A power network operator inspects its cable tunnels and trenches itself, and pays for the upkeep of its machines. Sending people down means gas checks, a rescue team and half a shift for each manhole. It wants a small inspection robot that one person lowers level, in slings, through a 700 mm manhole and drives by radio from the surface.

The driver must see the floor ahead and the cable racks on both sides in complete darkness, know the distance to an obstacle, and pick up small items such as a dropped tag or clip while watching the grip. Floors carry wet silt, grit and loose cables; roofs drip, but flooded sections are left out. One press must stop all movement and leave the picture on. The operator's own technicians change packs on site and do repairs with ordinary hand tools. Packs are 11.1 V lithium, charged outside the robot.

The maker is a small equipment builder with machining, sheet metal, welding, printing and electronics benches. It buys mouldings, castings, coatings and catalogue parts from regional suppliers.

| Need | Target or limit |
|---|---|
| Volume | 100 a year |
| Cost to build | €1,500 |
| Size when driving, W × L × H | 340 × 550 × 450 mm at most |
| Mass | 4 kg at most |
| Speed | 0.3 m/s at least |
| Run time | 2 h at 20 W average |
| Loose cable straddled | 25 mm high |
| Edge climbed | 40 mm |
| Downhill ramp, load held out ahead | 10° |
| Lift | 0.1 kg, 300 mm ahead of the nose |
| Grip opening | 40 mm |
| Fall on to one end | 100 mm, still drives |

# The design

**What the trench asks for**

Three cases size the robot: the arm stretched ahead with 0.1 kg in the grip, a track stalled against an edge, and a 100 mm fall on to the front wheels. I take the mass as 3.4 kg, and its weight as 34 N, rounded up. For the fall I allow 350 N on one wheel, an estimate still to be tested.

**Tracks or tyres on silt**

Four tyres could climb a 40 mm edge if they were about 120 mm across. At 40 mm wide and sunk 1 mm, each touches over 22 mm, so the pressure is 34 N / (4 × 40 × 22 mm²), or 10 kPa. Two 40 mm tracks standing on 164 mm between their end wheels give 34 / (2 × 40 × 164), or 2.6 kPa. Tracks win. Each is a bought chain of 71 acetal links. Its front idler sits 75 mm up, so an edge meets a sloping, cleated run.

**A hull without tooling**

A moulded tub would suit the wet. But a tool of, say, €12,000 spread over 300 robots adds €40 to each and freezes every hole. I use laser-cut, bent sheet, which costs no tool and changes with a file. The front plate and deck are 2 mm 5052, a soft alloy that takes tight bends; base, lid, rear and stiffening plates are 1.2 mm.

The side plates are different. The wheels run 34 mm outside them, so the fall puts 350 N × 34 mm = 12 N m into a pivot. They are 2.5 mm 6061-T6, with all four pivots in one skirt that spreads the load. Short tabs on the base tie the two sides together.

**Springs in an 8 mm travel**

Rigid wheels would pass every stone to the camera. Each road wheel hangs on a 3 mm 6061 bell crank and can drop 2.2 mm or rise 5.9 mm. The front crank leads and the others trail, which keeps the track taut as the front wheel rises.

The corner springs pull 6.3 N at ride height and the middle ones 3.6 N. Through levers of 18 and 22 mm that is 5.2 and 2.9 N at the wheels, 32 N for all eight, against 30 N of sprung weight and some track tension. The stiffer corners limit nodding when the arm reaches out. A rubber ring meets the crank from 10° of bump.

The wheels are turned acetal on two 624 bearings. Each crank turns on a hard-anodised bush through two polymer liners, which need no grease in grit.

**Keeping track pull off the motor**

Each 45:1 gearmotor stalls at 1.1 N m. On a sprocket of 26.2 mm pitch radius that is 42 N. A sprocket straight on the 4 mm shaft would put this force 36.5 mm from the motor's face: 1.5 N m, or about 245 MPa in a full round shaft, before any shock.

So a turned housing reaches through the inner sprocket disc and holds a sealed 10 × 15 × 4 bearing in the middle of the track. As long as both discs share the pull, the shaft carries only torque. The housing's bore fits the motor's boss, so a new motor lines up without a jig. Both motors are 64 mm long and lie on one axis in the hull, which is 179 mm wide inside.

At 139 rpm and 18 × 9.1 mm a turn the robot does 0.38 m/s. A 10° slope needs 34 × sin 10° = 6 N; the two tracks give 34 N at rated torque.

**An arm made of catalogue servos**

A camera mast would see the racks but pick up nothing. One arm does both: base, shoulder, elbow and wrist, then a rolling claw, with the camera turning above the wrist. Industrial joint drives would use up the cost aim, so I take standard 25 kg cm servos, 2.45 N m at stall, and count on half of that.

- **Shoulder:** about 0.62 kg of arm centred 0.21 m out, plus 0.1 kg at 0.42 m, needs 1.7 N m. One servo gives 1.2. Two facing each other give 2.45.
- **Elbow:** 0.5 kg at 0.14 m plus the load at 0.31 m needs about 1 N m, against 1.2. This is the tightest joint.
- **Wrist:** it needs about 0.5 N m, against 1.2.
- **Base:** on level ground it lifts nothing. A 6805 bearing carries the turret's weight and most of its tilt, which spares the servo's spline.

Elbow and wrist use the same U bracket, with a horn on one cheek and a flanged bearing on the other. The two servo cradles are also built from the same two halves, so there are fewer spares to keep.

The claw and its roll use 10 kg cm servos. Two toothed bars and two plain ones, 30 mm between pivots, keep the jaws parallel. At stall each jaw presses with 0.98 / (2 × 0.03) = 16 N. In the pose drawn, the jaws' pads lie 21 to 28° below the camera's axis, so the bought webcam needs a lens that sees 32° down. With the claw rolled 90° and wide open, the lower jaw drops out of the picture, so the webcam is set about 10° down on its ball stem at assembly; the model shows it straight. Near 90° the claw plate also hides that jaw, so wide items must be gripped at 60° of roll or less, where the lens looks over the plate.

**Power, stop and leads**

A 4 Ah pack holds 44 Wh, which is 2.2 h at 20 W. It is strapped on the lid and plugs into an XT60 socket. All drives stalled would draw 15 A, so a slow 10 A fuse guards the feed.

The latching stop cuts track drivers and servos, while logic and video stay on. A driver at the surface can't reach it, so the radio control has a stop button too. The control sends a run signal ten times a second, and a press ends it. After 0.3 s without the signal, pressed or lost, the board cuts the same drives, and they stay off until the driver resets them. At 0.38 m/s the robot goes 0.11 m in that time. One control board holds the drivers, four 6 V servo converters and keyed sockets. A bought 2.4 GHz module sends the picture. Two head lamps, two floor lamps and one under the camera give the light, and an ultrasonic rangefinder in the nose measures the distance ahead.

Ten leads pass the deck through a split grommet, with a clip beneath to take their pull. Seven of them run on through the upper arm in spiral wrap, with slack at the joints.

**Built in halves, opened by six screws**

The tub, drives and running gear go together first, and the tracks are tensioned from outside at the idlers' 9 mm slots. The arm is built and wired on the deck at the bench. The deck is then screwed on and its leads plugged in from above, and the lid and then the battery go on last. Six screws free the lid and expose every plug on the board. Clinch nuts let the hull close with one key.

**Check against the brief**

- **Volume:** 100 a year isn't shown. No made piece needs a mould or die of its own, but the bench hours for each robot have to be worked out.
- **Cost:** not costed. Sheet without tooling, catalogue servos, a stock webcam and shared brackets serve it. Parts and labour, brakes included, must be added up against €1,500 before release.
- **Size:** met, 302 × 461 × 403 mm over the idler screws, claw and camera. The plan diagonal is 551 mm, inside the 700 mm manhole. The model has no sling points yet; their places must be set so that the robot hangs level.
- **Mass:** to be checked with the brakes and cable guards, which may weigh 0.6 kg together. The first budget is 3.0 kg; the sprung weight plus the road wheels and the tracks' lower runs suggests 3.4 kg.
- **Speed:** met on paper, 0.38 m/s. If 139 rpm is the motors' free speed, 0.3 m/s still leaves about 18 N of pull.
- **Run time:** 2.2 h on paper, to be checked with the brakes: if they draw over 2 W on average, it falls below 2 h. An aged pack will fall short, and needs replacing below 40 Wh plus the brakes' share.
- **Cable between the tracks:** met only over the middle 168 mm, where nothing hangs below 41 mm, or 35 mm with the wheels on their upper stops. Nearer the tracks it is missed: the cranks reach down to 17 mm and can catch a cable. A smooth guard inside each row of cranks must push loose cables to the middle; its shape and height have to be worked out and tested. It can't reach ahead of the tracks' sloping front, or the 40 mm edge would meet it first.
- **40 mm edge:** to be tested.
- **Ramp:** to be tested. With the arm out, the centre of mass is estimated 30 mm behind the front axle and 110 mm up, which tips at about 15°.
- **Lift:** met with the forearm level, on estimated masses. At the shoulder's 70° limit the pads' middle is then about 340 mm ahead of the lamps. From the floor it is missed: there the pads reach only about 260 mm ahead. The shoulder's limit must open to about 105°, which brings them to about 305 mm; that margin of 5 mm, with a wide item in the grip, has to be checked. The leads that rise in front of the turret also need a new route, since the upper arm's right side would cut across them there.
- **Grip:** met, 51 mm against 40 mm.
- **Fall:** to be tested. I expect about 0.1 mm of permanent set at a pivot.
- **Stop with one press:** partly met. Either button, on the robot or on the radio control, cuts every drive and keeps the picture, but the arm sinks and only gear friction holds the tracks. Base, shoulder, elbow, wrist and track motors need brakes that close without current; their room at the joints and motors has to be checked, their mass against the elbow's torque, the 4 kg and the 10° ramp, and their current against the 2 h.
- **Drips, grit and radio range:** to be tested. The hull isn't sealed, and neither are the servos. Drips can run in at the 0.4 mm gap between deck and lid, which the stiffening plate backs only over the middle 100 mm; a seal strip must close it. Each gap of over 0.3 s in the radio signal stops the robot, so such gaps have to be rare.
- **Sight and distance:** to be tested in the dark and wet. Camera and lamp turn 90° to each side, but the light on floor and racks and the rangefinder's reading aren't shown.
- **Work on site:** two screws and a plug free the pack. Repairs need a trial with hand tools, since crank hubs are riveted and wheel bearings pressed in.

No servo has a brake, so the arm also sinks when power fails; the new brakes must hold it then too. Two more weak spots stay open. The head lamps stand 10 mm ahead of the front plate and touch a wall before the hull does, so they must be set back behind its face. The elbow has little torque to spare for a heavier camera, which would call for a stronger servo there.

The model that follows doesn't have the brakes, the cable guards, the shoulder's wider swing, the set-back lamps, the seal strip, the sling points and the radio's cut-off of the drives yet, and its release has to wait for them.

design.py (build123d, millimetres) builds the pieces and their assembly, and ends with product, the parts list, where each made piece names the folder of its shop programs. Part 1 of 3:

FILE: design.py
"""Tracked cable tunnel inspection robot: a sheet aluminium hull on two sprung link tracks, with a servo arm that carries a camera, a lamp and a claw.

x runs to the right, y backward from the front plate, z up from the floor.
"""

import math
from collections import namedtuple
from contextlib import contextmanager

from build123d import *


# ---- Materials, sheet and fastenings
SOFT_ALLOY, HARD_ALLOY, BRASS, ACETAL = "aluminium 5052-H32", "aluminium 6061-T6", "brass C360", "acetal (POM)"  # what is bent tightly is of the soft alloy
SHEET, THIN, THICK = 2, 1, 3  # an inside bend radius is one thickness
SKIN = 1.2  # base, lid, rear and stiffening plates
SIDE_T = 2.5  # the side plates carry the overhung wheels, and are of the hard alloy
SIDE_BEND = 2.5 * SIDE_T  # inside radius of their tabs
BEND = 2 * SHEET  # outside radius
RELIEF = 2  # slot beside a tab
M2_HOLE, CLOSE_HOLE, M3_HOLE, M4_HOLE = 2.2, 3.2, 3.4, 4.3  # CLOSE_HOLE: for M3 screws that locate a piece
CLINCH_HOLE, CLINCH_M4_HOLE = 4.2, 5.4  # self-clinching nuts and standoffs
SUNK_HEAD = {2: 4.48, 3: 6.72}  # ISO 10642
CHAMFER = 0.3  # lead-in of turned ends and bores
WASHER_M3, WASHER_M4, WASHER_M4_D = 0.5, 1, 12  # ISO 7089; DIN 9021
PRESS, ACETAL_PRESS, RUNNING, SLIDING = 0.02, 0.08, 0.055, 0.03  # bearing seats' interference, pivots' play as finished, and the play of a ring that is pushed home by hand

# ---- Hull
HULL_W, FLOOR_Z, DECK_Z = 184, 54, 104
HULL_L = 282
CHIN = 11  # the end plates fold back at 45 degrees over this height
SIDE_X = HULL_W / 2 - SIDE_T  # inner face of a side plate
LIP_Z, SILL_Z = DECK_Z - SHEET, FLOOR_Z + SKIN  # under the deck; on the base
DECK_L, LID_GAP = 121, 0.4  # behind the deck a lid covers the control board
LID_Z = LIP_Z + SKIN
TOP_LIP, LOW_LIP, TAB_H, TAB_W = 18, 24, 17, 22
LIP_HOLE, LOW_LIP_HOLE, TAB_HOLE, DECK_TAB_HOLE = 11.5, 17.5, 10.5, 12  # from the outside of the bend
BASE_TAB_H, BASE_TAB_HOLE = 14, 8  # short, since they tie the side plates together against the wheels' overhang
LIP_SCREW_X = 22
DECK_TAB_Y = (36, HULL_L / 2, HULL_L - 36)
RIB_Y, RIB_FLANGE_W, RIB_FLANGE_L, RIB_SCREW_X, RIB_SCREW_Z = 104, 100, 24, 36, (78, 90)  # stiffening plate; deck and lid meet on its flange
DRAIN_HOLE, DRAINS = 4, (150, 212)  # in the corners of the base, away from the board
RIB_WINDOW, RIB_WINDOW_X, RIB_WINDOW_Z = (44, 24), (-54, 0, 54), 78  # cable ways
SENSOR_Z, HEAD_LAMP_X, CAN_PITCH, CAN_D = 84, 70, 26, 16
FRONT_SCREW_X, FRONT_SCREW_Z = 49, 90
FLOOR_LAMP_X, FLOOR_LAMP_Y = 47, 35
SONAR_BOARD, SONAR_HOLES, CAN_H = (45, 20, 1.6), (41, 16), 12  # HC-SR04
SONAR_Y, SONAR_GAP, SONAR_PINS = 12, 3, 2  # spacers keep the board's solder joints off the bracket
BRIDGE_Y, BRIDGE_W, BRIDGE_H = SONAR_Y + SONAR_GAP, 72, 26  # rangefinder bracket
STOP_XY, SWITCH_XY, FUSE_XY = (0, 250), (20, 212), (20, 182)  # upright in the lid and lower than the battery, where no wall touches them
STOP_THREAD, FUSE_THREAD, SWITCH_THREAD, PANEL_NUT = 16, 12, 20, 3
STOP_TRAVEL = 3
Lamp = namedtuple("Lamp", "head height lens stem length")
BIG_LAMP, SMALL_LAMP = Lamp(21, 9, 14.5, 10, 14), Lamp(17, 7, 11.5, 8, 10)  # stems M10 x 1 and M8 x 1

# ---- On the deck
POST_X, POST_Y = 67, (45, 114)
PILLAR_D, PILLAR_L = 7, 24
SLIM_PILLAR_D, PILLAR_TAP, PILLAR_DRILL = 6, 8, 10
BATTERY_W, BATTERY_H, BATTERY_R = 56, 29, 8
BATTERY_L = 80
BATTERY_X, BATTERY_Y = -39, 190
PAD, PAD_SQUEEZE = 4, 1.3  # foam between strap and pack
STRAP_W, STRAP_FOOT, STRAP_HOLE_X, STRAP_CORNER, TRAY_LIP = 20, 44, 38, 5, 6
TRAY_WINDOW = (30, 60)  # under the pack
STRAP_H = PAD - PAD_SQUEEZE + BATTERY_H
ANTENNA_XY, ANTENNA_THREAD = (58, 160), 6
GROMMET_XY, GROMMET_BORE, GROMMET_HOLE, GROMMET_FLANGE = (15, 29), 15, 18, 21
CLIP_XY, CLIP_BORE, CLIP_W, CLIP_T, CLIP_REACH = (28, 62), 9, 10, 1.2, 11  # under the deck: it takes the pull off the arm's leads
SOCKET_XY, SOCKET_FLANGE, SOCKET_BODY, SOCKET_HOLES, SOCKET_DEPTH = (-44, 252), (34, 16, 4), (18.2, 11), 25, 14  # XT60E1 for the battery's plug
XT60_NOSE, XT60_GRIP, XT60_PIN, XT60_PITCH = (13.4, 6.4, 8), (15.8, 8.2, 12), 3.5, 7.2
DRIVER_HOLE = 8  # a key reaches the base horn's screw through the deck

# ---- Electrics in the hull
BOARD, BOARD_R, BOARD_Y, BOARD_HOLES, STANDOFF = (150, 92, 1.6), 3, 180, (142, 84), 8
VIDEO, VIDEO_XY, VIDEO_EARS, VIDEO_USB, VIDEO_SERIAL = (44, 36, 14), (-55, 76), 54, (-10, 10), (-8, 8)  # it hangs under the deck, and comes off with the arm
SERVO_ROW = ("left shoulder", "base", "wrist", "claw roll", "claw", "camera", "elbow", "right shoulder")
PLUGS = {  # keyed sockets on the control board, from its middle
    **{name: (12 * k - 42, -24) for k, name in enumerate(SERVO_ROW)},
    "left head lamp": (-44, -34), "left floor lamp": (-34, -34), "video": (-18, -34), "rangefinder": (5, -34),
    "camera lamp": (18, -34), "right floor lamp": (34, -34), "right head lamp": (44, -34),
    "left motor": (-57, 38), "right motor": (57, 38), "battery": (-28, 37), "stop": (10, 38),
}
PLUG_H, POWER_PLUG_H, POWER_PITCH = 7, 11, 5  # JST XH and XT30

# ---- Tracks
TRACK_X, TRACK_W, PITCH = 126, 40, 9
LINKS = 71
KNUCKLE, CLEAT, PIN_D = 4, 2, 1.6
EYE_D = 1.8
TAUT_PITCH = PITCH + (EYE_D - PIN_D) / 2  # under pull each pin lies against its eye; loop and sprocket are laid out for this
HORN_W, HORN_H, TOOTH_POCKET = 4, 6, 1.2  # guide horn, and room under the cleat for a tooth's tip
WHEEL_D = 36
WHEEL_W, WHEEL_DISH_D, WHEEL_DISH, WHEEL_GROOVE, WHEEL_NECK, WHEEL_BORE = 22, 30, 3, 6, 17, 10.5
WHEEL_HOLES, WHEEL_HOLE_D, WHEEL_HOLE_R = 6, 5.5, 11.8
WHEEL_BEARING, SEAT_FLOAT = (4, 13, 5), 0.1  # 624; the seats are deeper than the bearings, so that only the inner rings are clamped
TUBE_COLLAR_D, TUBE_NOSE, TUBE_MOUTH = 10, 1, 0.5  # the collar keeps the tube between the bearings in line until the axle finds its mouth
WHEEL_Y = (45, 109, 159, 209)  # with the arm out and loaded the robot stands on about 15 degrees downhill
WHEEL_Z = CLEAT + KNUCKLE + WHEEL_D / 2
HUB_W = WHEEL_W - 2 * WHEEL_DISH
IDLER_Z, IDLER_HEAD_X = 75, 147
IDLER_SLOT_Y, IDLER_SLOT, IDLER_FOOT_D, IDLER_FOOT = 21.5, 9, 15, 3  # track tension: from a new, taut track the slot takes up 10 mm of wear, and then a link comes out
NUT_PLATE_R, NUT_PLATE_TOE, NUT_PLATE_HEEL, NUT_PLATE_GAP = 8, 6, 8, 0.4
SPACER_D, SPACER_NOSE_D, SPACER_NOSE, SPACER_BORE = 10, 7, 4, 4.1
SPROCKET_Y, SPROCKET_Z, TEETH, DISC_PITCH = 249, 69, 18, 26
PITCH_R = TAUT_PITCH / 2 / math.sin(math.pi / TEETH)
TOOTH_TIP, TOOTH_PLAY = 2.5, 0.2  # the track needs 11 mm of slack to ride over the teeth, and the suspension gives it 6 at most
PILLARS, PILLAR_R, DISC_BORE, DISC_HOLE, DISC_HOLE_R = 3, 13.5, 19.5, 7, 16.5
DRIVE_BEARING = (10, 15, 4)  # 6700, in the middle of the track: it takes the track's pull, and the motor's shaft only the torque
HOUSING_D, HOUSING_BORE, HOUSING_FLANGE_D, HOUSING_FLANGE, HOUSING_SCREW_R = 18, 13.5, 38, 3, 16
HOUSING_FLOOR, KEY_HOLE = 1.5, 3.5  # a key's way to the set screws
SPIGOT_D, SPIGOT_L, SPIGOT_HOLE, SPIGOT_PLAY, SPIGOT_MOUTH = 8.6, 2.3, 9.2, 0.02, 0.2  # it reaches through the side plate, clear of it, and fits the motor's boss
HOUSING_L = TRACK_X + DRIVE_BEARING[2] / 2 - HULL_W / 2
COUPLING_X, COUPLING_HUB, COUPLING_NECK, COUPLING_FLANGE_D, COUPLING_FLANGE = 94, 9.8, 11.4, 33, 3
COUPLING_L = TRACK_X + DISC_PITCH / 2 - SHEET / 2 - COUPLING_X  # to the outer disc
COUPLING_SEAT = TRACK_X - DRIVE_BEARING[2] / 2 - COUPLING_X
COUPLING_BORE_L, SET_SCREW_Z = 10, 4
KEY_HOLE_Z = COUPLING_X + SET_SCREW_Z - HULL_W / 2
MOTOR_D, MOTOR_L, MOTOR_HOLES, MOTOR_BOSS, SHAFT_D, SHAFT_L, SHAFT_FLAT = 25, 64, 17, 7, 4, 12, 1.5  # 25GA-370 face

# ---- Suspension, drawn at ride height
PIVOT_Z, TRAIL = 45, 22
TRAILING = (-1, 1, 1, 1)  # the front arm leads: its wheel moves forward as it rises, which keeps the track taut and the footing long
DROOP, BUMP = 6, 14  # degrees: a wheel drops 2.2 mm and rises 5.9
TAIL, TAIL_W, SWING_HUB, AXLE_EYE, TOE, TOE_R = 18, 10, 18, 14, 34.5, 3.5
LUG_R, LUG_SLOPE = 9, 45  # skirt and arms bear 350 N on a wheel, which a fall of 100 mm on to the front pair gives
PIVOT_Y = [y - lie * TRAIL for y, lie in zip(WHEEL_Y, TRAILING)]
LINER, LINER_FLANGE = (8, 9, 5.5), (13, 0.5)  # self-lubricating flanged bush, one in each end of a hub
PIVOT_HUB_D, PIVOT_HUB_L, HUB_COLLAR_D, HUB_COLLAR, HUB_RIM = 12, 18, 16, 1.5, 0.7  # its rim is riveted into the arm's countersink
BUSH_COAT = 0.025  # hard anodising adds this to the journal's diameter; the hub's bore is masked
BUSH_D = LINER[0] - PRESS - RUNNING - BUSH_COAT  # as turned: the liner closes by its interference
BUSH_FLANGE_D, BUSH_FLANGE, BUSH_PLAY = 15, 1, 0.3
BUSH_L = BUSH_FLANGE + PIVOT_HUB_L + 2 * LINER_FLANGE[1] + BUSH_PLAY
SWING_X = HULL_W / 2 + BUSH_FLANGE + LINER_FLANGE[1]  # inner face of a swing arm
STOP_PIN_D, STOP_PLAY = 5.5, 0.35  # the head of an M3 cap screw
SPRING_X, SPRING_SPAN = 102.5, 30
ANCHORS = [(y + lie * SPRING_SPAN, PIVOT_Z + TAIL) for y, lie in zip(PIVOT_Y, TRAILING)]
BASE_TAB_Y = [y + lie * SPRING_SPAN / 2 for y, lie in zip(PIVOT_Y, TRAILING)]
BUFFER_D, BUFFER_L, BUFFER_GRIP, BUFFER_SQUEEZE = 16, 6, 0.1, 2.5  # a rubber ring on each anchor: the arm's toe meets it at 10 degrees, and has squeezed it so far at the upper stop
HOOK_D, HOOK_GROOVE, HOOK_END = 4.5, 1.5, 2.5
Coil = namedtuple("Coil", "outer wire coils free")  # at ride height the eight springs carry the sprung weight of 30 N; their eyes are as wide as their coils, and slip over the posts' ends
MIDDLE_COIL = Coil(8.1, 0.9, 15, 31.9)  # it pulls 1.7 N on the lower stop, 3.6 N at ride height, 8.1 N on the upper stop
CORNER_COIL = Coil(8.5, 1.1, 12, 33.2)  # 1.4 N, 6.3 N and 18 N: they also tension the track, and the hull nods only 2 degrees when the arm reaches out

# ---- Servos: measured from the output axis and the underside of the tabs
Servo = namedtuple("Servo", "length width nose depth tab top span holes boss spline teeth horn face circle screw")
STANDARD = Servo(40.5, 20, 10.25, 29.5, 2.5, 9, 54.5, (48, 10), 13, 5.9, 25, 20, 15.5, 14, 3)
MICRO = Servo(23, 12, 6, 18.5, 2.5, 6.5, 32.5, (28, 0), 11, 4.8, 20, 17, 14, 12, 2)
HORN, HORN_FLOOR, SERVO_PLAY = 2.5, 1, 0.3
NUT_BAR = (6.4, 18)  # behind each pair of a servo's screws, where no spanner has room

# ---- Arm
BASE_Y = 62
BASE_BEARING = (25, 37, 7)  # 6805
PEDESTAL_D, PEDESTAL_H = 46, 27
PEDESTAL_BORE, PEDESTAL_HOLE, PEDESTAL_TOP, PEDESTAL_SCREW_R, COLLAR_D, COLLAR = 29, 6.5, 15.5, 18, 28.5, 1
TABLE_D, TABLE_T = 62, 4
TABLE_TAIL, TABLE_TAIL_W, TABLE_BORE, TABLE_RELIEF_D, TABLE_RELIEF = 40, 22, 22, 33, 1
TABLE_H = BASE_BEARING[2] + TABLE_RELIEF + TABLE_T
TURRET_Z = DECK_Z + PEDESTAL_H
BASE_PILLAR_L = STANDARD.face - STANDARD.tab
FORK_W, SHOULDER_Z = 66, 180
CHEEK_W, FOOT_L, FOOT_HOLES = 36, 17, (46, 26)
BRACKET_END, BRACKET_R = 19.5, 6  # a servo's plate ends this far past its output
UPPER_L, UPPER_W = 105, 34
UPPER_X = FORK_W / 2 - STANDARD.face + STANDARD.tab  # outer faces, on the shoulder horns
WEB_Z, WEB_END_X, WEB_SLOT = (24, 84), 4, (26, 7)
UPPER_SPACERS, UPPER_SLOT, UPPER_SLOT_Z = ((6, 30), (-6, 56)), (28, 14), 79
U_W, U_DEPTH, U_L, U_HOLES = 57, 25, 45, (8, 14)
TIE_HOLE, TIE_HOLE_Z = 9, 25
PIVOT_BEARING, PIVOT_FLANGE, SHIM = (3, 8, 4), (9.5, 1), 1  # F693
PIVOT_SEAT = PIVOT_BEARING[1] - PRESS / 2
HORN_X = -UPPER_X + SHEET + STANDARD.tab - STANDARD.face  # elbow and wrist horns
U_X = HORN_X - SHEET + U_W / 2
CRADLE_L, CRADLE_DEPTH, CRADLE_BACK, CRADLE_TOE = 45, 32, 13, 5
CRADLE_HOLE, CRADLE_HOLE_Z = 6, -24  # for a cable tie
CRADLE_X = (HORN_X + STANDARD.face, UPPER_X)
CRADLE_W = CRADLE_X[1] - CRADLE_X[0]
SHELF_H, SHELF_W, SHELF_L, PAN_Z = 41, 24, 46, 27  # camera bracket
MOUNT_W, MOUNT_LAMP_W, MOUNT_DROP, LAMP_DROP = 37, 25, 24, 14
MOUNT_FRONT, MOUNT_BACK = 40, 35
CAMERA_W, CAMERA_H, CAMERA_Z, CAMERA_FOOT, LENS_D, RING_D = 55, 27, 42, 9, 10, 16
CAMERA_LEDS = [(x, z) for x in (-10, 10) for z in (-5, 5)]
CLIP_SEAM_Z, CLIP_HINGE_W, SEAM = 6, 26, 0.5  # the foot is a folding clip
STEM_D, CAMERA_BUTTON, CAMERA_BUTTON_X = 12, (7, 4, 0.8), -5
CAMERA_DEPTH, CAMERA_FOOT_FRONT, CAMERA_FOOT_BACK = 24, 18, 23
CAMERA_PAD, CAMERA_SQUEEZE, CAMERA_PLAY = 3, 1, 0.3  # a strap presses the foot, as bought, on to the mount through foam
CAMERA_STRAP_H = CAMERA_FOOT + CAMERA_PAD - CAMERA_SQUEEZE
CAMERA_STRAP_HOLE, CAMERA_STRAP_FOOT = 7, 11.5  # from the ends of the foot
CLAW_W, CLAW_Z, CLAW_SERVO_TURN = 76, 12.5, 20
CLAW_MODULE, CLAW_TEETH, CLAW_BACKLASH = 2, 13, 0.3
CLAW_HOLE, CLAW_HOLE_XY = 16, (18, -23)
GEAR_X, GEAR_Y = CLAW_MODULE * CLAW_TEETH / 2, -46
GUIDE_X, GUIDE_Y, BAR_L, BAR_W, BAR_END = 5, -68, 30, 7, 9
JAW_L, JAW_TIP, JOURNAL, JOURNAL_PLAY, PIVOT_PLAY = 62, 6, 5, 0.04, 0.25
JAW_FACE = GEAR_X - GUIDE_X + BAR_END / 2
PIN_COLLAR, PIN_SPIGOT = 1, 2.8
JAW_PAD, JAW_PAD_WEB = (6, 26, 10), 2  # rubber channel over the jaw's edge
CLAW_RANGE = (1.5, 65)  # spread of the bars: the pads meet at 2.9 degrees and are squeezed from there on; they open 51 mm
BAR_Z = CLAW_Z - STANDARD.tab + STANDARD.face
CLAW_POST_D, CLAW_POST_L = 8, BAR_Z - CLAW_Z - SHEET

UPPER_LEAN, FOREARM_LEAN, WRIST_LEAN, ROLL, SPREAD = -44, 64, 99, 33, 35

X, Y, Z = Vector(1, 0, 0), Vector(0, 1, 0), Vector(0, 0, 1)
UP, DOWN = (Align.CENTER, Align.CENTER, Align.MIN), (Align.CENTER, Align.CENTER, Align.MAX)
ACROSS = Plane(origin=(0, 0, 0), x_dir=X, z_dir=-Y)  # sketches in x and z


def polar(r, degrees):
    return r * math.cos(math.radians(degrees)), r * math.sin(math.radians(degrees))


def grid(w, h, x=0, y=0):
    """The corners of a rectangle, or the ends of a line if one side is 0."""
    return sorted({(x + i * w / 2, y + j * h / 2) for i in (-1, 1) for j in (-1, 1)})


def ring(r, count, first=0):
    return [polar(r, first + k * 360 / count) for k in range(count)]


def servo_middle(servo):
    return servo.length / 2 - servo.nose


def tab_holes(servo):
    return grid(*servo.holes, servo_middle(servo))


def horn_holes(servo):
    return ring(servo.circle / 2, 4, 45)


# ---- The run of a track: pins one pitch apart round the sprocket, the corner wheels and the idler
def track_pins(idler_y):
    """The pins from the rear of the sprocket on, and by how much the last link overshoots the first pin."""
    wrap = math.hypot(WHEEL_D / 2 + KNUCKLE / 2, TAUT_PITCH / 2)
    low = CLEAT + KNUCKLE / 2 + wrap
    rounds = [(SPROCKET_Y, SPROCKET_Z, PITCH_R), (WHEEL_Y[-1] + 1.5, low, wrap), (WHEEL_Y[0] - 1.5, low, wrap), (idler_y, IDLER_Z, wrap)]
    spans, angle = [], 0.0
    for (y, z, r), (y2, z2, r2) in zip(rounds, rounds[1:] + rounds[:1]):
        gap = math.hypot(y2 - y, z2 - z)
        turn = (angle - math.atan2(z2 - z, y2 - y) - math.acos((r - r2) / gap)) % math.tau
        spans.append((y, z, r, angle, r * turn, math.sqrt(gap**2 - (r - r2) ** 2)))
        angle -= turn
    spans.append((*rounds[0], angle, math.inf, 0))

    def point(s):
        for y, z, r, start, arc, straight in spans:
            if s <= arc + straight:
                a, on = start - min(s, arc) / r, max(s - arc, 0)
                return y + r * math.cos(a) + on * math.sin(a), z + r * math.sin(a) - on * math.cos(a)
            s -= arc + straight

    pins, s = [point(0)], 0
    for _ in range(LINKS):
        for _ in range(6):
            s += TAUT_PITCH - math.dist(point(s), pins[-1])
        pins.append(point(s))
    return pins[:-1], SPROCKET_Z - pins[-1][1]


IDLER_Y = IDLER_SLOT_Y
for _ in range(12):  # the idler is shifted until the track is just taut
    IDLER_Y -= track_pins(IDLER_Y)[1] / 2


# ---- Features that many pieces share
def formed(plane, points, width, t=SHEET, r=None):
    """Sheet bent along a middle line that is sketched on the plane, as wide to one side as to the other; r is the inside radius."""
    r = r or t
    points = [Vector(p) for p in points]
    legs = [(b - a).normalized() for a, b in zip(points, points[1:])]
    corners = list(zip(points, legs[:1] + legs, legs + legs[-1:]))
    sides = {side: [p + Z.cross(a + b) * (side * t / 2 / (1 + a.dot(b))) for p, a, b in corners] for side in (-1, 1)}
    with BuildSketch(plane) as section:
        Polygon(*sides[-1], *reversed(sides[1]), align=None)
        for side, line in sides.items():
            for corner, (_, a, b) in zip(line[1:-1], corners[1:-1]):
                fillet(section.vertices().sort_by_distance(corner)[0], r if side * a.cross(b).Z > 0 else r + t)
    extrude(section.sketch, amount=width / 2, both=True)


def pierce(plane, d, spots, depth=SHEET):
    """Round holes from the plane into the piece."""
    with BuildSketch(plane) as holes:
        with Locations(*spots):
            Circle(d / 2)
    extrude(holes.sketch, amount=depth, mode=Mode.SUBTRACT)


def countersink(plane, d, hole, spots):
    """Through holes for countersunk screws of size d, whose heads lie flush with the plane."""
    with Locations(*[plane.location * Pos(*xy) for xy in spots]):
        CounterSinkHole(hole / 2, SUNK_HEAD[d] / 2, THICK, 90)


def servo_window(plane, servo=STANDARD):
    """The window and screw holes for a servo whose output stands at the plane's origin and whose case runs along its x."""
    with BuildSketch(plane) as window:
        with Locations((servo_middle(servo), 0)):
            RectangleRounded(servo.length + 2 * SERVO_PLAY, servo.width + 2 * SERVO_PLAY, 1)
    extrude(window.sketch, amount=SHEET, mode=Mode.SUBTRACT)
    pierce(plane, CLOSE_HOLE if servo is STANDARD else servo.screw, tab_holes(servo))  # the micro servo's are tapped


def horn_seat(plane, servo=STANDARD):
    """Holes for a disc horn's four screws and for the head of its centre screw."""
    pierce(plane, servo.screw + 0.2, horn_holes(servo))
    pierce(plane, 2 * servo.screw + 0.5, [(0, 0)])


def tab_notch(t, r):
    """In a sketch: room for a tab's bend of inside radius r in the edge that runs along x, with a relief to each side."""
    relief = max(RELIEF, t)
    Rectangle(TAB_W + 2 * relief, 2 * (r + t), mode=Mode.SUBTRACT)
    with GridLocations(TAB_W + relief, 0, 2, 1):
        SlotOverall(2 * (r + t + relief), relief, rotation=90, mode=Mode.SUBTRACT)


def tangent_bar(a, ra, b, rb):
    """In a sketch: two circles, and what lies between their outer tangents."""
    along, slant = math.degrees(math.atan2((b - a).Y, (b - a).X)), math.degrees(math.acos((ra - rb) / (b - a).length))
    Polygon(*[p + Vector(polar(r, along + side * slant)) for p, r, side in ((a, ra, -1), (b, rb, -1), (b, rb, 1), (a, ra, 1))], align=None)
    for p, r in ((a, ra), (b, rb)):
        with Locations(p):
            Circle(r)


def turned(points):
    """A round piece from its half section in r and z."""
    with BuildSketch(Plane.XZ) as half:
        Polygon(*points, align=None)
    revolve(half.sketch, Axis.Z)


def rims(part, r, z):
    """The circular edges of that radius at that height."""
    return [e for e in part.edges().filter_by(GeomType.CIRCLE) if abs(e.radius - r) < 0.001 and abs(e.arc_center.Z - z) < 0.001]


def end_edges(part, along, toward, end=-1):
    """The short edges at the end of a leg, for rounding its corners."""
    return part.edges().filter_by(along).group_by(toward)[end]


# ---- Hull
BASE_SCREWS = [(x, y) for x in (-LIP_SCREW_X, LIP_SCREW_X) for y in (LOW_LIP_HOLE, HULL_L - LOW_LIP_HOLE)]
TOP_SCREWS = [
    *[(x, y) for x in (DECK_TAB_HOLE - HULL_W / 2, HULL_W / 2 - DECK_TAB_HOLE) for y in DECK_TAB_Y],
    *grid(2 * FRONT_SCREW_X, HULL_L - 2 * LIP_HOLE, 0, HULL_L / 2),
    *grid(2 * RIB_SCREW_X, 0, 0, RIB_Y + TAB_HOLE),
]
DECK_SCREWS, LID_SCREWS = [(x, y) for x, y in TOP_SCREWS if y < DECK_L], [(x, y) for x, y in TOP_SCREWS if y > DECK_L]
BASE_TAB_HOLES = [(y, FLOOR_Z + BASE_TAB_HOLE) for y in BASE_TAB_Y]
RIB_HOLES = [(RIB_Y + TAB_HOLE, z) for z in RIB_SCREW_Z]
HOUSING_SCREWS = grid(*polar(2 * HOUSING_SCREW_R, 30))
BOARD_SCREWS = [*grid(*BOARD_HOLES, 0, BOARD_Y), *grid(0, BOARD_HOLES[1], 0, BOARD_Y)]
VIDEO_SCREWS = grid(VIDEO_EARS, 0, *VIDEO_XY)
POSTS = [(x, y) for x in (-POST_X, POST_X) for y in POST_Y]
STRAP_SCREWS = grid(2 * STRAP_HOLE_X, 0)
SOCKET_SCREWS = grid(SOCKET_HOLES, 0, *SOCKET_XY)


def make_base_plate():
    with BuildPart() as base:
        with BuildSketch():
            with Locations((0, HULL_L / 2)):
                RectangleRounded(2 * SIDE_X, HULL_L - 2 * CHIN, 2)
            with Locations(*[Location((x, y), 90) for x in (-SIDE_X, SIDE_X) for y in BASE_TAB_Y]):
                tab_notch(SKIN, SKIN)
        extrude(amount=SKIN)
        x, z = SIDE_X - SKIN / 2, SKIN / 2
        for y in BASE_TAB_Y:
            formed(ACROSS.offset(-y), [(-x, BASE_TAB_H), (-x, z), (x, z), (x, BASE_TAB_H)], TAB_W, SKIN)
        fillet(end_edges(base, Axis.X, Axis.Z), 3)
        pierce(Plane.YZ.offset(-SIDE_X), CLINCH_HOLE, [(y, BASE_TAB_HOLE) for y in BASE_TAB_Y], 2 * SIDE_X)
        pierce(Plane.XY, DRAIN_HOLE, grid(*DRAINS, 0, HULL_L / 2))
        pierce(Plane.XY, M3_HOLE, BASE_SCREWS)
        pierce(Plane.XY, CLINCH_HOLE, BOARD_SCREWS)
        pierce(Plane.XY, BIG_LAMP.stem + 0.3, grid(2 * FLOOR_LAMP_X, 0, 0, FLOOR_LAMP_Y))
    return base.part


def make_right_side_plate():
    """Its origin is on the inner face, at the floor under the hull's nose."""
    with BuildPart() as plate:
        with BuildSketch(Plane.YZ) as outline:
            chin = FLOOR_Z + CHIN
            Polygon((0, LIP_Z), (0, chin), (CHIN, FLOOR_Z), (HULL_L - CHIN, FLOOR_Z), (HULL_L, chin), (HULL_L, LIP_Z), align=None)
            (half, low), high = polar(LUG_R, -LUG_SLOPE), FLOOR_Z - PIVOT_Z
            root = half + (high - low) * math.tan(math.radians(LUG_SLOPE))
            with Locations((PIVOT_Y[0], PIVOT_Z), (PIVOT_Y[-1], PIVOT_Z)):
                Circle(LUG_R)
                Polygon((-half, low), (half, low), (root, high), (-root, high), align=None)
            with Locations((PIVOT_Y[0], PIVOT_Z - LUG_R)):  # the lugs are one skirt, which spreads a wheel's load along the plate
                Rectangle(PIVOT_Y[-1] - PIVOT_Y[0], LUG_R + high, align=Align.MIN)
            fillet([v for v in outline.vertices() if v.Y > FLOOR_Z - 1], 3)
            with Locations(*[(y, LIP_Z) for y in DECK_TAB_Y]):
                tab_notch(SIDE_T, SIDE_BEND)
            with Locations((IDLER_SLOT_Y, IDLER_Z)):
                SlotCenterToCenter(IDLER_SLOT, M4_HOLE, mode=Mode.SUBTRACT)
            for y, lie in zip(PIVOT_Y, TRAILING):  # the swing arms' stops
                play = math.degrees(STOP_PLAY / TAIL)
                start, end = sorted((90 - lie * (DROOP - play), 90 + lie * (BUMP - play)))
                with Locations((y, PIVOT_Z)):
                    SlotArc(Edge.make_circle(TAIL, start_angle=start, end_angle=end), STOP_PIN_D + 2 * STOP_PLAY, mode=Mode.SUBTRACT)
        extrude(amount=SIDE_T)
        x, z = SIDE_T / 2, LIP_Z - SIDE_T / 2
        for y in DECK_TAB_Y:
            formed(ACROSS.offset(-y), [(x, LIP_Z - TAB_H), (x, z), (SIDE_T - TAB_H, z)], TAB_W, SIDE_T, SIDE_BEND)
        fillet(end_edges(plate, Axis.Z, Axis.X, 0), 3)
        pierce(Plane.XY.offset(LIP_Z - SIDE_T), CLINCH_HOLE, [(SIDE_T - DECK_TAB_HOLE, y) for y in DECK_TAB_Y], SIDE_T)
        pierce(Plane.YZ, M4_HOLE, [(y, PIVOT_Z) for y in PIVOT_Y], SIDE_T)
        pierce(Plane.YZ, M3_HOLE, ANCHORS + BASE_TAB_HOLES + RIB_HOLES, SIDE_T)
        pierce(Plane.YZ, SPIGOT_HOLE, [(SPROCKET_Y, SPROCKET_Z)], SIDE_T)
        pierce(Plane.YZ, CLINCH_HOLE, [(SPROCKET_Y + y, SPROCKET_Z + z) for y, z in HOUSING_SCREWS], SIDE_T)
        countersink(Plane.YZ.offset(SIDE_T), 3, M3_HOLE, grid(MOTOR_HOLES, 0, SPROCKET_Y, SPROCKET_Z))
    return plate.part


def make_left_side_plate():
    with BuildPart() as plate:
        add(make_right_side_plate())
        mirror(about=Plane.YZ, mode=Mode.REPLACE)
    return plate.part


def end_plate(t):
    """The section of the front and rear plates: a lip under the deck, the face, the chin and a lip on the base."""
    half = t / 2
    knee = half * math.tan(math.radians(22.5))
    chin, sill = FLOOR_Z + CHIN + knee, SILL_Z + half
    formed(Plane.YZ, [(TOP_LIP, LIP_Z - half), (half, LIP_Z - half), (half, chin), (CHIN - SKIN + knee, sill), (LOW_LIP, sill)], 2 * SIDE_X, t)
    pierce(Plane.XY.offset(LIP_Z - t), CLINCH_HOLE, grid(2 * FRONT_SCREW_X, 0, 0, LIP_HOLE), t)
    pierce(Plane.XY.offset(SILL_Z), CLINCH_HOLE, grid(2 * LIP_SCREW_X, 0, 0, LOW_LIP_HOLE), t)


def make_front_plate():
    face = ACROSS.offset(-SHEET)
    with BuildPart() as plate:
        end_plate(SHEET)
        pierce(face, CAN_D + 0.5, grid(CAN_PITCH, 0, 0, SENSOR_Z))
        pierce(face, BIG_LAMP.stem + 0.3, grid(2 * HEAD_LAMP_X, 0, 0, SENSOR_Z))
        pierce(face, M3_HOLE, grid(2 * FRONT_SCREW_X, 0, 0, FRONT_SCREW_Z))
    return plate.part


def make_rear_plate():
    """Drawn like the front plate and fitted turned round. It is blank, and is what meets a wall in reverse."""
    with BuildPart() as plate:
        end_plate(SKIN)
    return plate.part


def make_stiffening_plate():
    half, bend, low, high = SKIN / 2, 2 * SKIN, RIB_SCREW_Z[0] - 6, RIB_SCREW_Z[1] + 6
    with BuildPart() as rib:
        x = SIDE_X - half
        formed(Plane.XY.offset((low + high) / 2), [(-x, TAB_H), (-x, half), (x, half), (x, TAB_H)], high - low, SKIN)
        formed(Plane.YZ, [(half, low), (half, LIP_Z - half), (RIB_FLANGE_L, LIP_Z - half)], RIB_FLANGE_W, SKIN)
        with BuildSketch(ACROSS.offset(-SKIN)):
            with Locations((0, (SILL_Z + 0.5 + LIP_Z - bend) / 2)):
                Rectangle(2 * (SIDE_X - BEND), LIP_Z - bend - SILL_Z - 0.5)
        extrude(amount=SKIN)
        fillet([e for e in rib.edges() if e.center().Y > TAB_H - 0.1 and e.length < THICK], 3)
        with BuildSketch(ACROSS.offset(-SKIN)):
            with Locations(*[(x, RIB_WINDOW_Z) for x in RIB_WINDOW_X]):
                RectangleRounded(*RIB_WINDOW, 6)
        extrude(amount=SKIN, mode=Mode.SUBTRACT)
        pierce(Plane.YZ.offset(-SIDE_X), CLINCH_HOLE, [(TAB_HOLE, z) for z in RIB_SCREW_Z], 2 * SIDE_X)
        pierce(Plane.XY.offset(LIP_Z - SKIN), CLINCH_HOLE, grid(2 * RIB_SCREW_X, 0, 0, TAB_HOLE))
    return rib.part


def make_deck():
    with BuildPart() as deck:
        with BuildSketch():
            with Locations((0, DECK_L / 2)):
                RectangleRounded(HULL_W, DECK_L, 2)
        extrude(amount=SHEET)
        pierce(Plane.XY, M3_HOLE, DECK_SCREWS + POSTS + VIDEO_SCREWS + [(x, BASE_Y + y) for x, y in PEDESTAL_SCREWS])
        pierce(Plane.XY, GROMMET_HOLE, [GROMMET_XY])
        pierce(Plane.XY, DRIVER_HOLE, [(0, BASE_Y)])
        pierce(Plane.XY, CLOSE_HOLE, [CLIP_XY])
    return deck.part


def make_lid():
    """It carries battery, fuse, switches and antenna. Six screws free it, and every plug on the control board lies open."""
    front = DECK_L + LID_GAP
    with BuildPart() as lid:
        with BuildSketch():
            with Locations((0, (front + HULL_L) / 2)):
                RectangleRounded(HULL_W, HULL_L - front, 2)
            with Locations(SOCKET_XY):
                RectangleRounded(SOCKET_BODY[0] + 0.6, SOCKET_BODY[1] + 0.6, 2, mode=Mode.SUBTRACT)
        extrude(amount=SKIN)
        pierce(Plane.XY, M3_HOLE, LID_SCREWS)
        pierce(Plane.XY, CLOSE_HOLE, SOCKET_SCREWS)
        pierce(Plane.XY, CLINCH_HOLE, [(BATTERY_X + x, BATTERY_Y) for x, _ in STRAP_SCREWS])
        for thread, xy in ((ANTENNA_THREAD, ANTENNA_XY), (STOP_THREAD, STOP_XY), (SWITCH_THREAD, SWITCH_XY), (FUSE_THREAD, FUSE_XY)):
            pierce(Plane.XY, thread + 0.3, [xy])
    return lid.part


def make_rangefinder_bracket():
    """A hat behind the front plate; its origin is on that plate's inner face, between the cans."""
    half, ear, x, y = SHEET / 2, FRONT_SCREW_X + 7, BRIDGE_W / 2 - SHEET / 2, BRIDGE_Y - SHEET / 2
    with BuildPart() as bracket:
        formed(Plane.XY, [(-ear, half), (-x, half), (-x, y), (x, y), (x, half), (ear, half)], BRIDGE_H)
        fillet([e for e in bracket.edges().filter_by(Axis.Y) if abs(e.center().X) > ear - 0.1], 3)
        with BuildSketch(ACROSS.offset(-BRIDGE_Y)):
            RectangleRounded(SONAR_HOLES[0] - 7, SONAR_HOLES[1] + 2, 2)
        extrude(amount=SHEET, mode=Mode.SUBTRACT)
        pierce(ACROSS.offset(-BRIDGE_Y), 2, grid(*SONAR_HOLES))  # M2
        pierce(ACROSS.offset(-SHEET), CLINCH_HOLE, grid(2 * FRONT_SCREW_X, 0, 0, FRONT_SCREW_Z - SENSOR_Z))
    return bracket.part


def make_battery_tray():
    y = BATTERY_L / 2 + 0.5 + THIN / 2
    with BuildPart() as tray:
        formed(Plane.YZ, [(-y, TRAY_LIP), (-y, THIN / 2), (y, THIN / 2), (y, TRAY_LIP)], BATTERY_W - BATTERY_R, THIN)
        fillet(end_edges(tray, Axis.Y, Axis.Z), 2)
        with BuildSketch():
            RectangleRounded(2 * STRAP_FOOT, STRAP_W, 3)
        extrude(amount=THIN)
        with BuildSketch():
            RectangleRounded(*TRAY_WINDOW, 6)
        extrude(amount=THIN, mode=Mode.SUBTRACT)
        pierce(Plane.XY, M3_HOLE, STRAP_SCREWS)
    return tray.part


def make_battery_pad():
    with BuildPart() as pad:
        with BuildSketch():
            RectangleRounded(BATTERY_W - 2 * BATTERY_R, STRAP_W - 2, 3)
        extrude(amount=PAD)
    return pad.part


def make_battery_strap():
    x, top = BATTERY_W / 2 + 0.2 + THIN / 2, STRAP_H + THIN / 2
    right = [(x - STRAP_CORNER, top), (x, top - STRAP_CORNER), (x, THIN / 2), (STRAP_FOOT, THIN / 2)]
    with BuildPart() as strap:
        formed(ACROSS, [(-x, z) for x, z in reversed(right)] + right, STRAP_W, THIN)
        fillet([e for e in strap.edges().filter_by(Axis.Z) if abs(e.center().X) > STRAP_FOOT - 0.1], 3)
        pierce(Plane.XY, M3_HOLE, STRAP_SCREWS)
    return strap.part


def make_control_board():
    with BuildPart() as board:
        with BuildSketch():
            RectangleRounded(*BOARD[:2], BOARD_R)
        extrude(amount=BOARD[2])
        pierce(Plane.XY, CLOSE_HOLE, [(x, y - BOARD_Y) for x, y in BOARD_SCREWS])
    return board.part


# ---- Turned pillars and spacers
def tube(d, bore, length):
    with BuildPart() as part:
        Cylinder(d / 2, length, align=UP)
        Hole(bore / 2)
        chamfer(rims(part, d / 2, 0) + rims(part, d / 2, length), CHAMFER)
    return part.part


def pillar(length, d=PILLAR_D):
    """Tapped M3 at both ends."""
    with BuildPart() as part:
        Cylinder(d / 2, length, align=UP)
        chamfer(part.edges().filter_by(GeomType.CIRCLE), CHAMFER)
        with Locations(Location((0, 0, length)), Location((0, 0, 0), (180, 0, 0))):
            Cylinder(1.5, PILLAR_TAP, align=DOWN, mode=Mode.SUBTRACT)
            Cylinder(1.25, PILLAR_DRILL, align=DOWN, mode=Mode.SUBTRACT)
    return part.part


def spacer(length):
    """A wide foot for the plate, and a nose that touches the bearing's inner ring only."""
    with BuildPart() as part:
        Cylinder(SPACER_D / 2, length - SPACER_NOSE, align=UP)
        Cylinder(SPACER_NOSE_D / 2, length, align=UP)
        Hole(SPACER_BORE / 2)
        chamfer(rims(part, SPACER_D / 2, 0) + rims(part, SPACER_D / 2, length - SPACER_NOSE) + rims(part, SPACER_NOSE_D / 2, length), CHAMFER)
    return part.part


def hook_post(length):
    """Tapped M3 through, with a groove for a spring's hook."""
    with BuildPart() as part:
        add(tube(SLIM_PILLAR_D, 3, length))
        low, high = length - HOOK_END - HOOK_GROOVE / 2, length - HOOK_END + HOOK_GROOVE / 2
        with BuildSketch(Plane.XZ):
            Polygon((HOOK_D / 2, low), (SLIM_PILLAR_D, low), (SLIM_PILLAR_D, high), (HOOK_D / 2, high), align=None)
        revolve(axis=Axis.Z, mode=Mode.SUBTRACT)
    return part.part


UPPER_SPACER_L = 2 * (UPPER_X - SHEET)
SPROCKET_PILLAR_L = DISC_PITCH - SHEET - COUPLING_FLANGE
BEARING_TUBE_L = HUB_W - 2 * WHEEL_BEARING[2]
AXLE_SPACER_L = TRACK_X - HUB_W / 2 - SWING_X - THICK
IDLER_SPACER_L = TRACK_X - HUB_W / 2 - HULL_W / 2
IDLER_SLEEVE_L = IDLER_HEAD_X - TRACK_X - HUB_W / 2
SPRING_POST_L = SPRING_X + HOOK_END - SWING_X - THICK
SPRING_ANCHOR_L = SPRING_X + HOOK_END - HULL_W / 2


def make_deck_post():
    return pillar(PILLAR_L)


def make_sprocket_pillar():
    return pillar(SPROCKET_PILLAR_L, SLIM_PILLAR_D)


def make_arm_spacer():
    return pillar(UPPER_SPACER_L, SLIM_PILLAR_D)


def make_base_pillar():
    return tube(SLIM_PILLAR_D, CLOSE_HOLE, BASE_PILLAR_L)


def make_bearing_tube():
    with BuildPart() as part:
        Cylinder(SPACER_NOSE_D / 2, BEARING_TUBE_L, align=UP)
        with Locations((0, 0, BEARING_TUBE_L / 2)):
            Cylinder(TUBE_COLLAR_D / 2, BEARING_TUBE_L - 2 * TUBE_NOSE)
        Hole(SPACER_BORE / 2)
        chamfer(rims(part, TUBE_COLLAR_D / 2, TUBE_NOSE) + rims(part, TUBE_COLLAR_D / 2, BEARING_TUBE_L - TUBE_NOSE), CHAMFER)
        chamfer(rims(part, SPACER_BORE / 2, 0) + rims(part, SPACER_BORE / 2, BEARING_TUBE_L), TUBE_MOUTH)
    return part.part


def make_idler_sleeve():
    return tube(SPACER_NOSE_D, SPACER_BORE, IDLER_SLEEVE_L)


def make_axle_spacer():
    return spacer(AXLE_SPACER_L)


def make_idler_spacer():
    with BuildPart() as part:
        add(spacer(IDLER_SPACER_L))
        add(tube(IDLER_FOOT_D, SPACER_BORE, IDLER_FOOT))  # it bridges the slot
    return part.part


def make_spring_post():
    return hook_post(SPRING_POST_L)


def make_spring_anchor():
    return hook_post(SPRING_ANCHOR_L)


# ---- Running gear
def make_wheel():
    outside, width = WHEEL_BEARING[1] - ACETAL_PRESS, WHEEL_BEARING[2] + SEAT_FLOAT
    with BuildPart() as wheel:
        half = [(WHEEL_BORE / 2, HUB_W / 2 - width), (outside / 2, HUB_W / 2 - width), (outside / 2, HUB_W / 2), (WHEEL_DISH_D / 2, HUB_W / 2),
                (WHEEL_DISH_D / 2, WHEEL_W / 2), (WHEEL_D / 2, WHEEL_W / 2), (WHEEL_D / 2, WHEEL_GROOVE / 2), (WHEEL_NECK / 2, WHEEL_GROOVE / 2)]
        turned(half + [(r, -z) for r, z in reversed(half)])
        for side in (-1, 1):
            chamfer(rims(wheel, outside / 2, side * HUB_W / 2) + rims(wheel, WHEEL_D / 2, side * WHEEL_W / 2), CHAMFER)
        with PolarLocations(WHEEL_HOLE_R, WHEEL_HOLES):
            Hole(WHEEL_HOLE_D / 2)
    return wheel.part


def make_swing_arm():
    """A bell crank: the axle lies below and beside the pivot, the spring pulls at the tail above it, and the toe meets the buffer.
    The web between them takes the twist of the overhung wheel. It fits either way up."""
    axle, tail = (TRAIL, WHEEL_Z - PIVOT_Z), (0, TAIL)
    top = (Rot(Z=-BUMP) * Pos(SPRING_SPAN, TAIL)).position.Y - BUFFER_D / 2 + BUFFER_SQUEEZE  # the toe's level upper edge
    rounds = [Vector(0, top - AXLE_EYE / 2), Vector(axle), Vector(TOE, top - TOE_R)]
    with BuildPart() as arm:
        with BuildSketch() as outline:
            for a, b, r in ((*rounds[:2], AXLE_EYE / 2), (*rounds[1:], TOE_R), (rounds[0], rounds[2], TOE_R)):
                tangent_bar(a, AXLE_EYE / 2, b, r)
            Polygon(*rounds, align=None)
            SlotCenterPoint((0, TAIL / 2), tail, TAIL_W)
            Circle(SWING_HUB / 2)
            fillet([v for v in outline.vertices() if abs(Vector(v).length - SWING_HUB / 2) < 0.01], 3)
        extrude(amount=THICK)
        with Locations(Location((0, 0, THICK)), Location((0, 0, 0), (180, 0, 0))):
            CounterSinkHole(PIVOT_HUB_D / 2, PIVOT_HUB_D / 2 + HUB_RIM, counter_sink_angle=90)
        pierce(Plane.XY, M4_HOLE, [axle], THICK)
        pierce(Plane.XY, CLOSE_HOLE, [tail], THICK)
    return arm.part


def make_idler_nut_plate():
    """It carries the idler's nut inside the hull. Its foot keeps it from turning, so one key sets the track from outside."""
    r, foot = NUT_PLATE_R, SILL_Z + SHEET + NUT_PLATE_GAP - IDLER_Z
    with BuildPart() as plate:
        with BuildSketch() as outline:
            Polygon((-r, r), (-r, -r), (-NUT_PLATE_TOE, foot), (NUT_PLATE_HEEL, foot), (NUT_PLATE_HEEL, r), align=None)
            fillet(outline.vertices(), 1.5)
        extrude(amount=THICK)
        pierce(Plane.XY, CLINCH_M4_HOLE, [(0, 0)], THICK)
    return plate.part


def make_pivot_bush():
    """Clamped to the side plate; the arm's hub turns on it. The screw's 3 kN put 110 MPa on its end."""
    with BuildPart() as bush:
        Cylinder(BUSH_FLANGE_D / 2, BUSH_FLANGE, align=UP)
        Cylinder(BUSH_D / 2, BUSH_L, align=UP)
        Hole(SPACER_BORE / 2)
        chamfer(rims(bush, BUSH_D / 2, BUSH_L), CHAMFER)
    return bush.part


def make_pivot_hub(riveted=True):
    """Its origin is on the arm's inner face. Before it is riveted, the metal of its rim stands out there."""
    r, bore = (PIVOT_HUB_D - SLIDING) / 2, LINER[1] / 2
    spare = HUB_RIM**2 * (r + HUB_RIM / 3) / (r**2 - bore**2)
    with BuildPart() as hub:
        Cylinder(r, PIVOT_HUB_L, align=UP)
        with Locations((0, 0, THICK)):
            Cylinder(HUB_COLLAR_D / 2, HUB_COLLAR, align=UP)
        if riveted:
            Cone(r + HUB_RIM, r, HUB_RIM, align=UP)
        else:
            Cylinder(r, spare, align=DOWN)
        Hole(bore)
        chamfer(rims(hub, r, PIVOT_HUB_L), CHAMFER)
    return hub.part


def spring_length(coil):
    """Fitted, with a hook round each post."""
    return SPRING_SPAN + HOOK_D + coil.wire


def extension_spring(coil):
    with BuildPart() as spring:
        Cylinder(coil.outer / 2, spring_length(coil), align=UP)
        Hole(coil.outer / 2 - coil.wire)
    return spring.part


def make_middle_spring():
    return extension_spring(MIDDLE_COIL)


def make_corner_spring():
    return extension_spring(CORNER_COIL)

def make_sprocket_disc():
    """Roller-chain teeth: each gap seats a knuckle, and each flank is struck from the next knuckle."""
    seat, step, tip = KNUCKLE / 2 + TOOTH_PLAY, 360 / TEETH, PITCH_R + TOOTH_TIP
    pin, beside = Vector(PITCH_R, 0), Vector(polar(PITCH_R, step))
    flank = TAUT_PITCH - seat
    top = step - math.degrees(math.acos((PITCH_R**2 + tip**2 - flank**2) / (2 * PITCH_R * tip)))
    waist = pin + (beside - pin).normalized() * seat
    with BuildPart() as disc:
        with BuildSketch():
            with BuildLine() as gap:
                ThreePointArc((waist.X, -waist.Y), (PITCH_R - seat, 0), waist)
                RadiusArc(waist, polar(tip, top), flank)
                RadiusArc(polar(tip, -top), (waist.X, -waist.Y), flank)
                Polyline(polar(tip, top), polar(tip + 2, 0), polar(tip, -top))
            cutter = make_face(mode=Mode.PRIVATE)
            Circle(tip)
            with PolarLocations(0, TEETH):
                add(cutter, mode=Mode.SUBTRACT)
        extrude(amount=SHEET)
        pierce(Plane.XY, DISC_BORE, [(0, 0)])
        pierce(Plane.XY, CLOSE_HOLE, ring(PILLAR_R, PILLARS))
        pierce(Plane.XY, DISC_HOLE, ring(DISC_HOLE_R, PILLARS, 180 / PILLARS))
    return disc.part


def make_coupling():
    """From the motor's shaft through the drive bearing, on whose inner ring its neck stops, to the outer sprocket disc."""
    seat, pilot = (DRIVE_BEARING[0] + PRESS / 2) / 2, (DISC_BORE - 0.2) / 2
    with BuildPart() as coupling:
        Cylinder(COUPLING_HUB / 2, COUPLING_L, align=UP)
        with Locations((0, 0, COUPLING_SEAT)):
            Cylinder(seat, DRIVE_BEARING[2], align=UP)
            Cone(COUPLING_HUB / 2, seat, CHAMFER, align=DOWN)
        with Locations((0, 0, COUPLING_L)):
            Cylinder(COUPLING_NECK / 2, COUPLING_L - COUPLING_SEAT - DRIVE_BEARING[2], align=DOWN)
            Cylinder(COUPLING_FLANGE_D / 2, COUPLING_FLANGE, align=DOWN)
            Cylinder(pilot, SHEET, align=UP)
        Cylinder(SHAFT_D / 2, COUPLING_BORE_L, align=UP, mode=Mode.SUBTRACT)
        Cylinder(SHAFT_D / 2 - 0.1, COUPLING_BORE_L + 0.6, align=UP, mode=Mode.SUBTRACT)  # drilled past the reamer's end
        chamfer(rims(coupling, COUPLING_HUB / 2, 0) + rims(coupling, SHAFT_D / 2, 0) + rims(coupling, pilot, COUPLING_L + SHEET), CHAMFER)
        pierce(Plane.XY.offset(COUPLING_L - COUPLING_FLANGE), CLOSE_HOLE, ring(PILLAR_R, PILLARS), COUPLING_FLANGE)
        for way in (X, Y):  # two M3 set screws
            pierce(Plane((0, 0, SET_SCREW_Z), z_dir=way), 3, [(0, 0)], COUPLING_HUB)
    return coupling.part


def make_drive_housing():
    """It reaches from the side plate through the inner sprocket disc. Its spigot centres it on the motor's boss, and its screws have room to follow."""
    seat, pilot = (DRIVE_BEARING[1] + PRESS / 2) / 2, (MOTOR_BOSS + SPIGOT_PLAY) / 2
    with BuildPart() as housing:
        Cylinder(HOUSING_FLANGE_D / 2, HOUSING_FLANGE, align=UP)
        Cylinder(HOUSING_D / 2, HOUSING_L, align=UP)
        Cylinder(SPIGOT_D / 2, SPIGOT_L, align=DOWN)
        Hole(pilot)
        with Locations((0, 0, HOUSING_L)):
            Cylinder(HOUSING_BORE / 2, HOUSING_L - HOUSING_FLOOR, align=DOWN, mode=Mode.SUBTRACT)
            Cylinder(seat, DRIVE_BEARING[2], align=DOWN, mode=Mode.SUBTRACT)
        chamfer(rims(housing, pilot, -SPIGOT_L) + rims(housing, SPIGOT_D / 2, -SPIGOT_L), SPIGOT_MOUTH)
        chamfer(rims(housing, seat, HOUSING_L) + rims(housing, HOUSING_D / 2, HOUSING_L) + rims(housing, HOUSING_FLANGE_D / 2, HOUSING_FLANGE), CHAMFER)
        pierce(Plane.XY, M3_HOLE, HOUSING_SCREWS, HOUSING_FLANGE)
        for way in (X, Y):
            pierce(Plane((0, 0, KEY_HOLE_Z), z_dir=way), KEY_HOLE, [(0, 0)], HOUSING_D)
    return housing.part


def track_link():
    """One link with its pin: y runs to the next pin, z outward to the cleat."""
    edge, r, window = TRACK_W / 2, KNUCKLE / 2, DISC_PITCH / 2
    fast, free = ((0, 9.4), (-window, 5.6), (window, 5.6)), ((-7.5, 4.8), (7.5, 4.8), (-17.4, 2.6), (17.4, 2.6))  # knuckles: middle and width
    knuckles = [(x, y, width) for y, row in ((0, fast), (PITCH, free)) for x, width in row]
    with BuildPart() as link:
        with BuildSketch():
            with Locations((0, PITCH / 2)):
                Rectangle(TRACK_W - 1, PITCH - KNUCKLE - 0.8)
            for x, y, width in knuckles:
                with Locations((x, PITCH / 4 + y / 2)):
                    Rectangle(width, PITCH / 2)
            with Locations(*grid(DISC_PITCH, 0)):  # windows for the sprocket's teeth
                Rectangle(SHEET + 1, 2 * PITCH, mode=Mode.SUBTRACT)
        extrude(amount=r, both=True)
        for x, y, width in knuckles:
            with Locations((x, y, 0)):
                Cylinder(r, width, rotation=(0, 90, 0))
        with BuildSketch(Plane.XY.offset(r)):
            Polygon((-edge, 1), (-7, 4.4), (7, 4.4), (edge, 1), (edge, 3), (7, 6.4), (-7, 6.4), (-edge, 3), align=None)
        extrude(amount=CLEAT)
        with Locations(*[(x, PITCH / 2, r) for x, _ in grid(DISC_PITCH, 0)]):
            Box(SHEET + 1, PITCH - KNUCKLE, TOOTH_POCKET, align=UP, mode=Mode.SUBTRACT)
        with BuildSketch(Plane.YZ):
            Polygon((2.4, -r), (3.6, -r - HORN_H), (5.4, -r - HORN_H), (6.6, -r), align=None)
        extrude(amount=HORN_W / 2, both=True)
        pierce(Plane.YZ.offset(-edge), EYE_D, [(PITCH, 0)], TRACK_W)
        Cylinder(PIN_D / 2, TRACK_W - 2, rotation=(0, 90, 0))
    return link.part


def make_track():
    link, pins = track_link(), track_pins(IDLER_Y)[0]
    return Compound([Location((0, *a), (math.degrees(math.atan2(b[1] - a[1], b[0] - a[0])), 0, 0)) * link for a, b in zip(pins, pins[1:] + pins[:1])])


# ---- Arm: each link's z runs from its joint to the next
PEDESTAL_SCREWS = ring(PEDESTAL_SCREW_R, 4, 45)
BASE_SERVO_SCREWS = [(y, x) for x, y in tab_holes(STANDARD)]


def make_pedestal():
    """It stands on the deck, carries the base bearing's inner ring, and holds the base servo's horn still.
    The ring slides on and is set in retaining compound, so that no pressing force goes through the balls."""
    bore, width = BASE_BEARING[0] - SLIDING, BASE_BEARING[2]
    seat = PEDESTAL_H - TABLE_H
    with BuildPart() as pedestal:
        Cylinder(PEDESTAL_D / 2, seat - COLLAR, align=UP)
        Cylinder(COLLAR_D / 2, seat, align=UP)
        Cylinder(bore / 2, seat + width, align=UP)
        Cylinder(STANDARD.horn / 2, PEDESTAL_H, align=UP)
        Cylinder(PEDESTAL_BORE / 2, PEDESTAL_H - PEDESTAL_TOP, align=UP, mode=Mode.SUBTRACT)
        chamfer(rims(pedestal, bore / 2, seat + width) + rims(pedestal, PEDESTAL_D / 2, 0) + rims(pedestal, PEDESTAL_D / 2, seat - COLLAR), CHAMFER)
        Hole(PEDESTAL_HOLE / 2)
        pierce(Plane.XY, CLOSE_HOLE, horn_holes(STANDARD), PEDESTAL_H)
        pierce(Plane.XY, 3, PEDESTAL_SCREWS, PILLAR_TAP)  # M3
        pierce(Plane.XY, 2.5, PEDESTAL_SCREWS, PILLAR_DRILL)
    return pedestal.part


def make_turntable():
    """Its origin is on the top face; the base bearing sits in the boss underneath."""
    outside, width = BASE_BEARING[1] - PRESS, BASE_BEARING[2]
    with BuildPart() as table:
        with BuildSketch() as outline:
            Circle(TABLE_D / 2)
            RectangleRounded(TABLE_TAIL_W, TABLE_TAIL, 4, align=(Align.CENTER, Align.MIN))
            fillet([v for v in outline.vertices() if abs(Vector(v).length - TABLE_D / 2) < 0.01 and v.Y > 1], 6)
        extrude(amount=-TABLE_T)
        Cylinder(PEDESTAL_D / 2, TABLE_H, align=DOWN)
        with Locations((0, 0, -TABLE_H)):
            Cylinder(outside / 2, width, align=UP, mode=Mode.SUBTRACT)
            Cylinder(TABLE_RELIEF_D / 2, width + TABLE_RELIEF, align=UP, mode=Mode.SUBTRACT)
        Hole(TABLE_BORE / 2)
        chamfer(rims(table, outside / 2, -TABLE_H), CHAMFER)
        pierce(Plane.XY.offset(-TABLE_T), 3, grid(*FOOT_HOLES) + BASE_SERVO_SCREWS, TABLE_T)  # M3
    return table.part


def make_servo_nut_bar():
    with BuildPart() as bar:
        with BuildSketch():
            RectangleRounded(*NUT_BAR, 2)
        extrude(amount=THICK)
        pierce(Plane.XY, STANDARD.screw, grid(0, STANDARD.holes[1]), THICK)  # M3
    return bar.part


CHEEK_H = SHOULDER_Z - TURRET_Z


def make_shoulder_cheek():
    """Its origin is on the base axis, under its foot."""
    x = FORK_W / 2 - SHEET / 2
    with BuildPart() as cheek:
        formed(ACROSS, [(FORK_W / 2 - FOOT_L, SHEET / 2), (x, SHEET / 2), (x, CHEEK_H + BRACKET_END)], CHEEK_W)
        fillet(end_edges(cheek, Axis.X, Axis.Z), BRACKET_R)
        fillet(end_edges(cheek, Axis.Z, Axis.X, 0), 3)
        servo_window(Plane((FORK_W / 2 - SHEET, 0, CHEEK_H), x_dir=-Z, z_dir=X))
        pierce(Plane.XY, CLOSE_HOLE, grid(0, FOOT_HOLES[1], FOOT_HOLES[0] / 2))
    return cheek.part


def upper_arm_side(x):
    """A side of the upper arm, on its shoulder horn."""
    plane = Plane.YZ.offset(x)
    with BuildSketch(plane) as side:
        Rectangle(UPPER_W, UPPER_L + BRACKET_END, align=(Align.CENTER, Align.MIN))
        fillet(side.vertices().group_by(Axis.Y)[-1], BRACKET_R + 2)
        Circle(UPPER_W / 2)
    extrude(side.sketch, amount=SHEET)
    horn_seat(plane)
    pierce(plane, CLOSE_HOLE, UPPER_SPACERS)


def make_left_upper_arm():
    x, y = -UPPER_X + SHEET / 2, -UPPER_W / 2 - BEND + SHEET / 2
    with BuildPart() as arm:
        upper_arm_side(-UPPER_X)
        formed(Plane.XY.offset(sum(WEB_Z) / 2), [(x, 1 - UPPER_W / 2), (x, y), (WEB_END_X, y)], WEB_Z[1] - WEB_Z[0])
        fillet(end_edges(arm, Axis.Y, Axis.X), BRACKET_R)
        with BuildSketch(ACROSS.offset(-y - SHEET / 2)):
            with Locations(((WEB_END_X - UPPER_X + BEND) / 2, sum(WEB_Z) / 2 + 4)):
                SlotOverall(*WEB_SLOT, rotation=90)
        extrude(amount=SHEET, mode=Mode.SUBTRACT)
        servo_window(Plane((-UPPER_X, 0, UPPER_L), x_dir=-Z, z_dir=X))
    return arm.part


def make_right_upper_arm():
    plane = Plane.YZ.offset(UPPER_X - SHEET)
    with BuildPart() as arm:
        upper_arm_side(UPPER_X - SHEET)
        pierce(plane, CLINCH_HOLE, [(0, UPPER_L)])
        with BuildSketch(plane):
            with Locations((0, UPPER_SLOT_Z)):
                SlotOverall(*UPPER_SLOT, rotation=90)
        extrude(amount=SHEET, mode=Mode.SUBTRACT)
    return arm.part


U_WEB_HOLES = [(k * U_HOLES[0], y) for k in (-0.5, 0.5, 1.5) for y in (-U_HOLES[1] / 2, U_HOLES[1] / 2)]
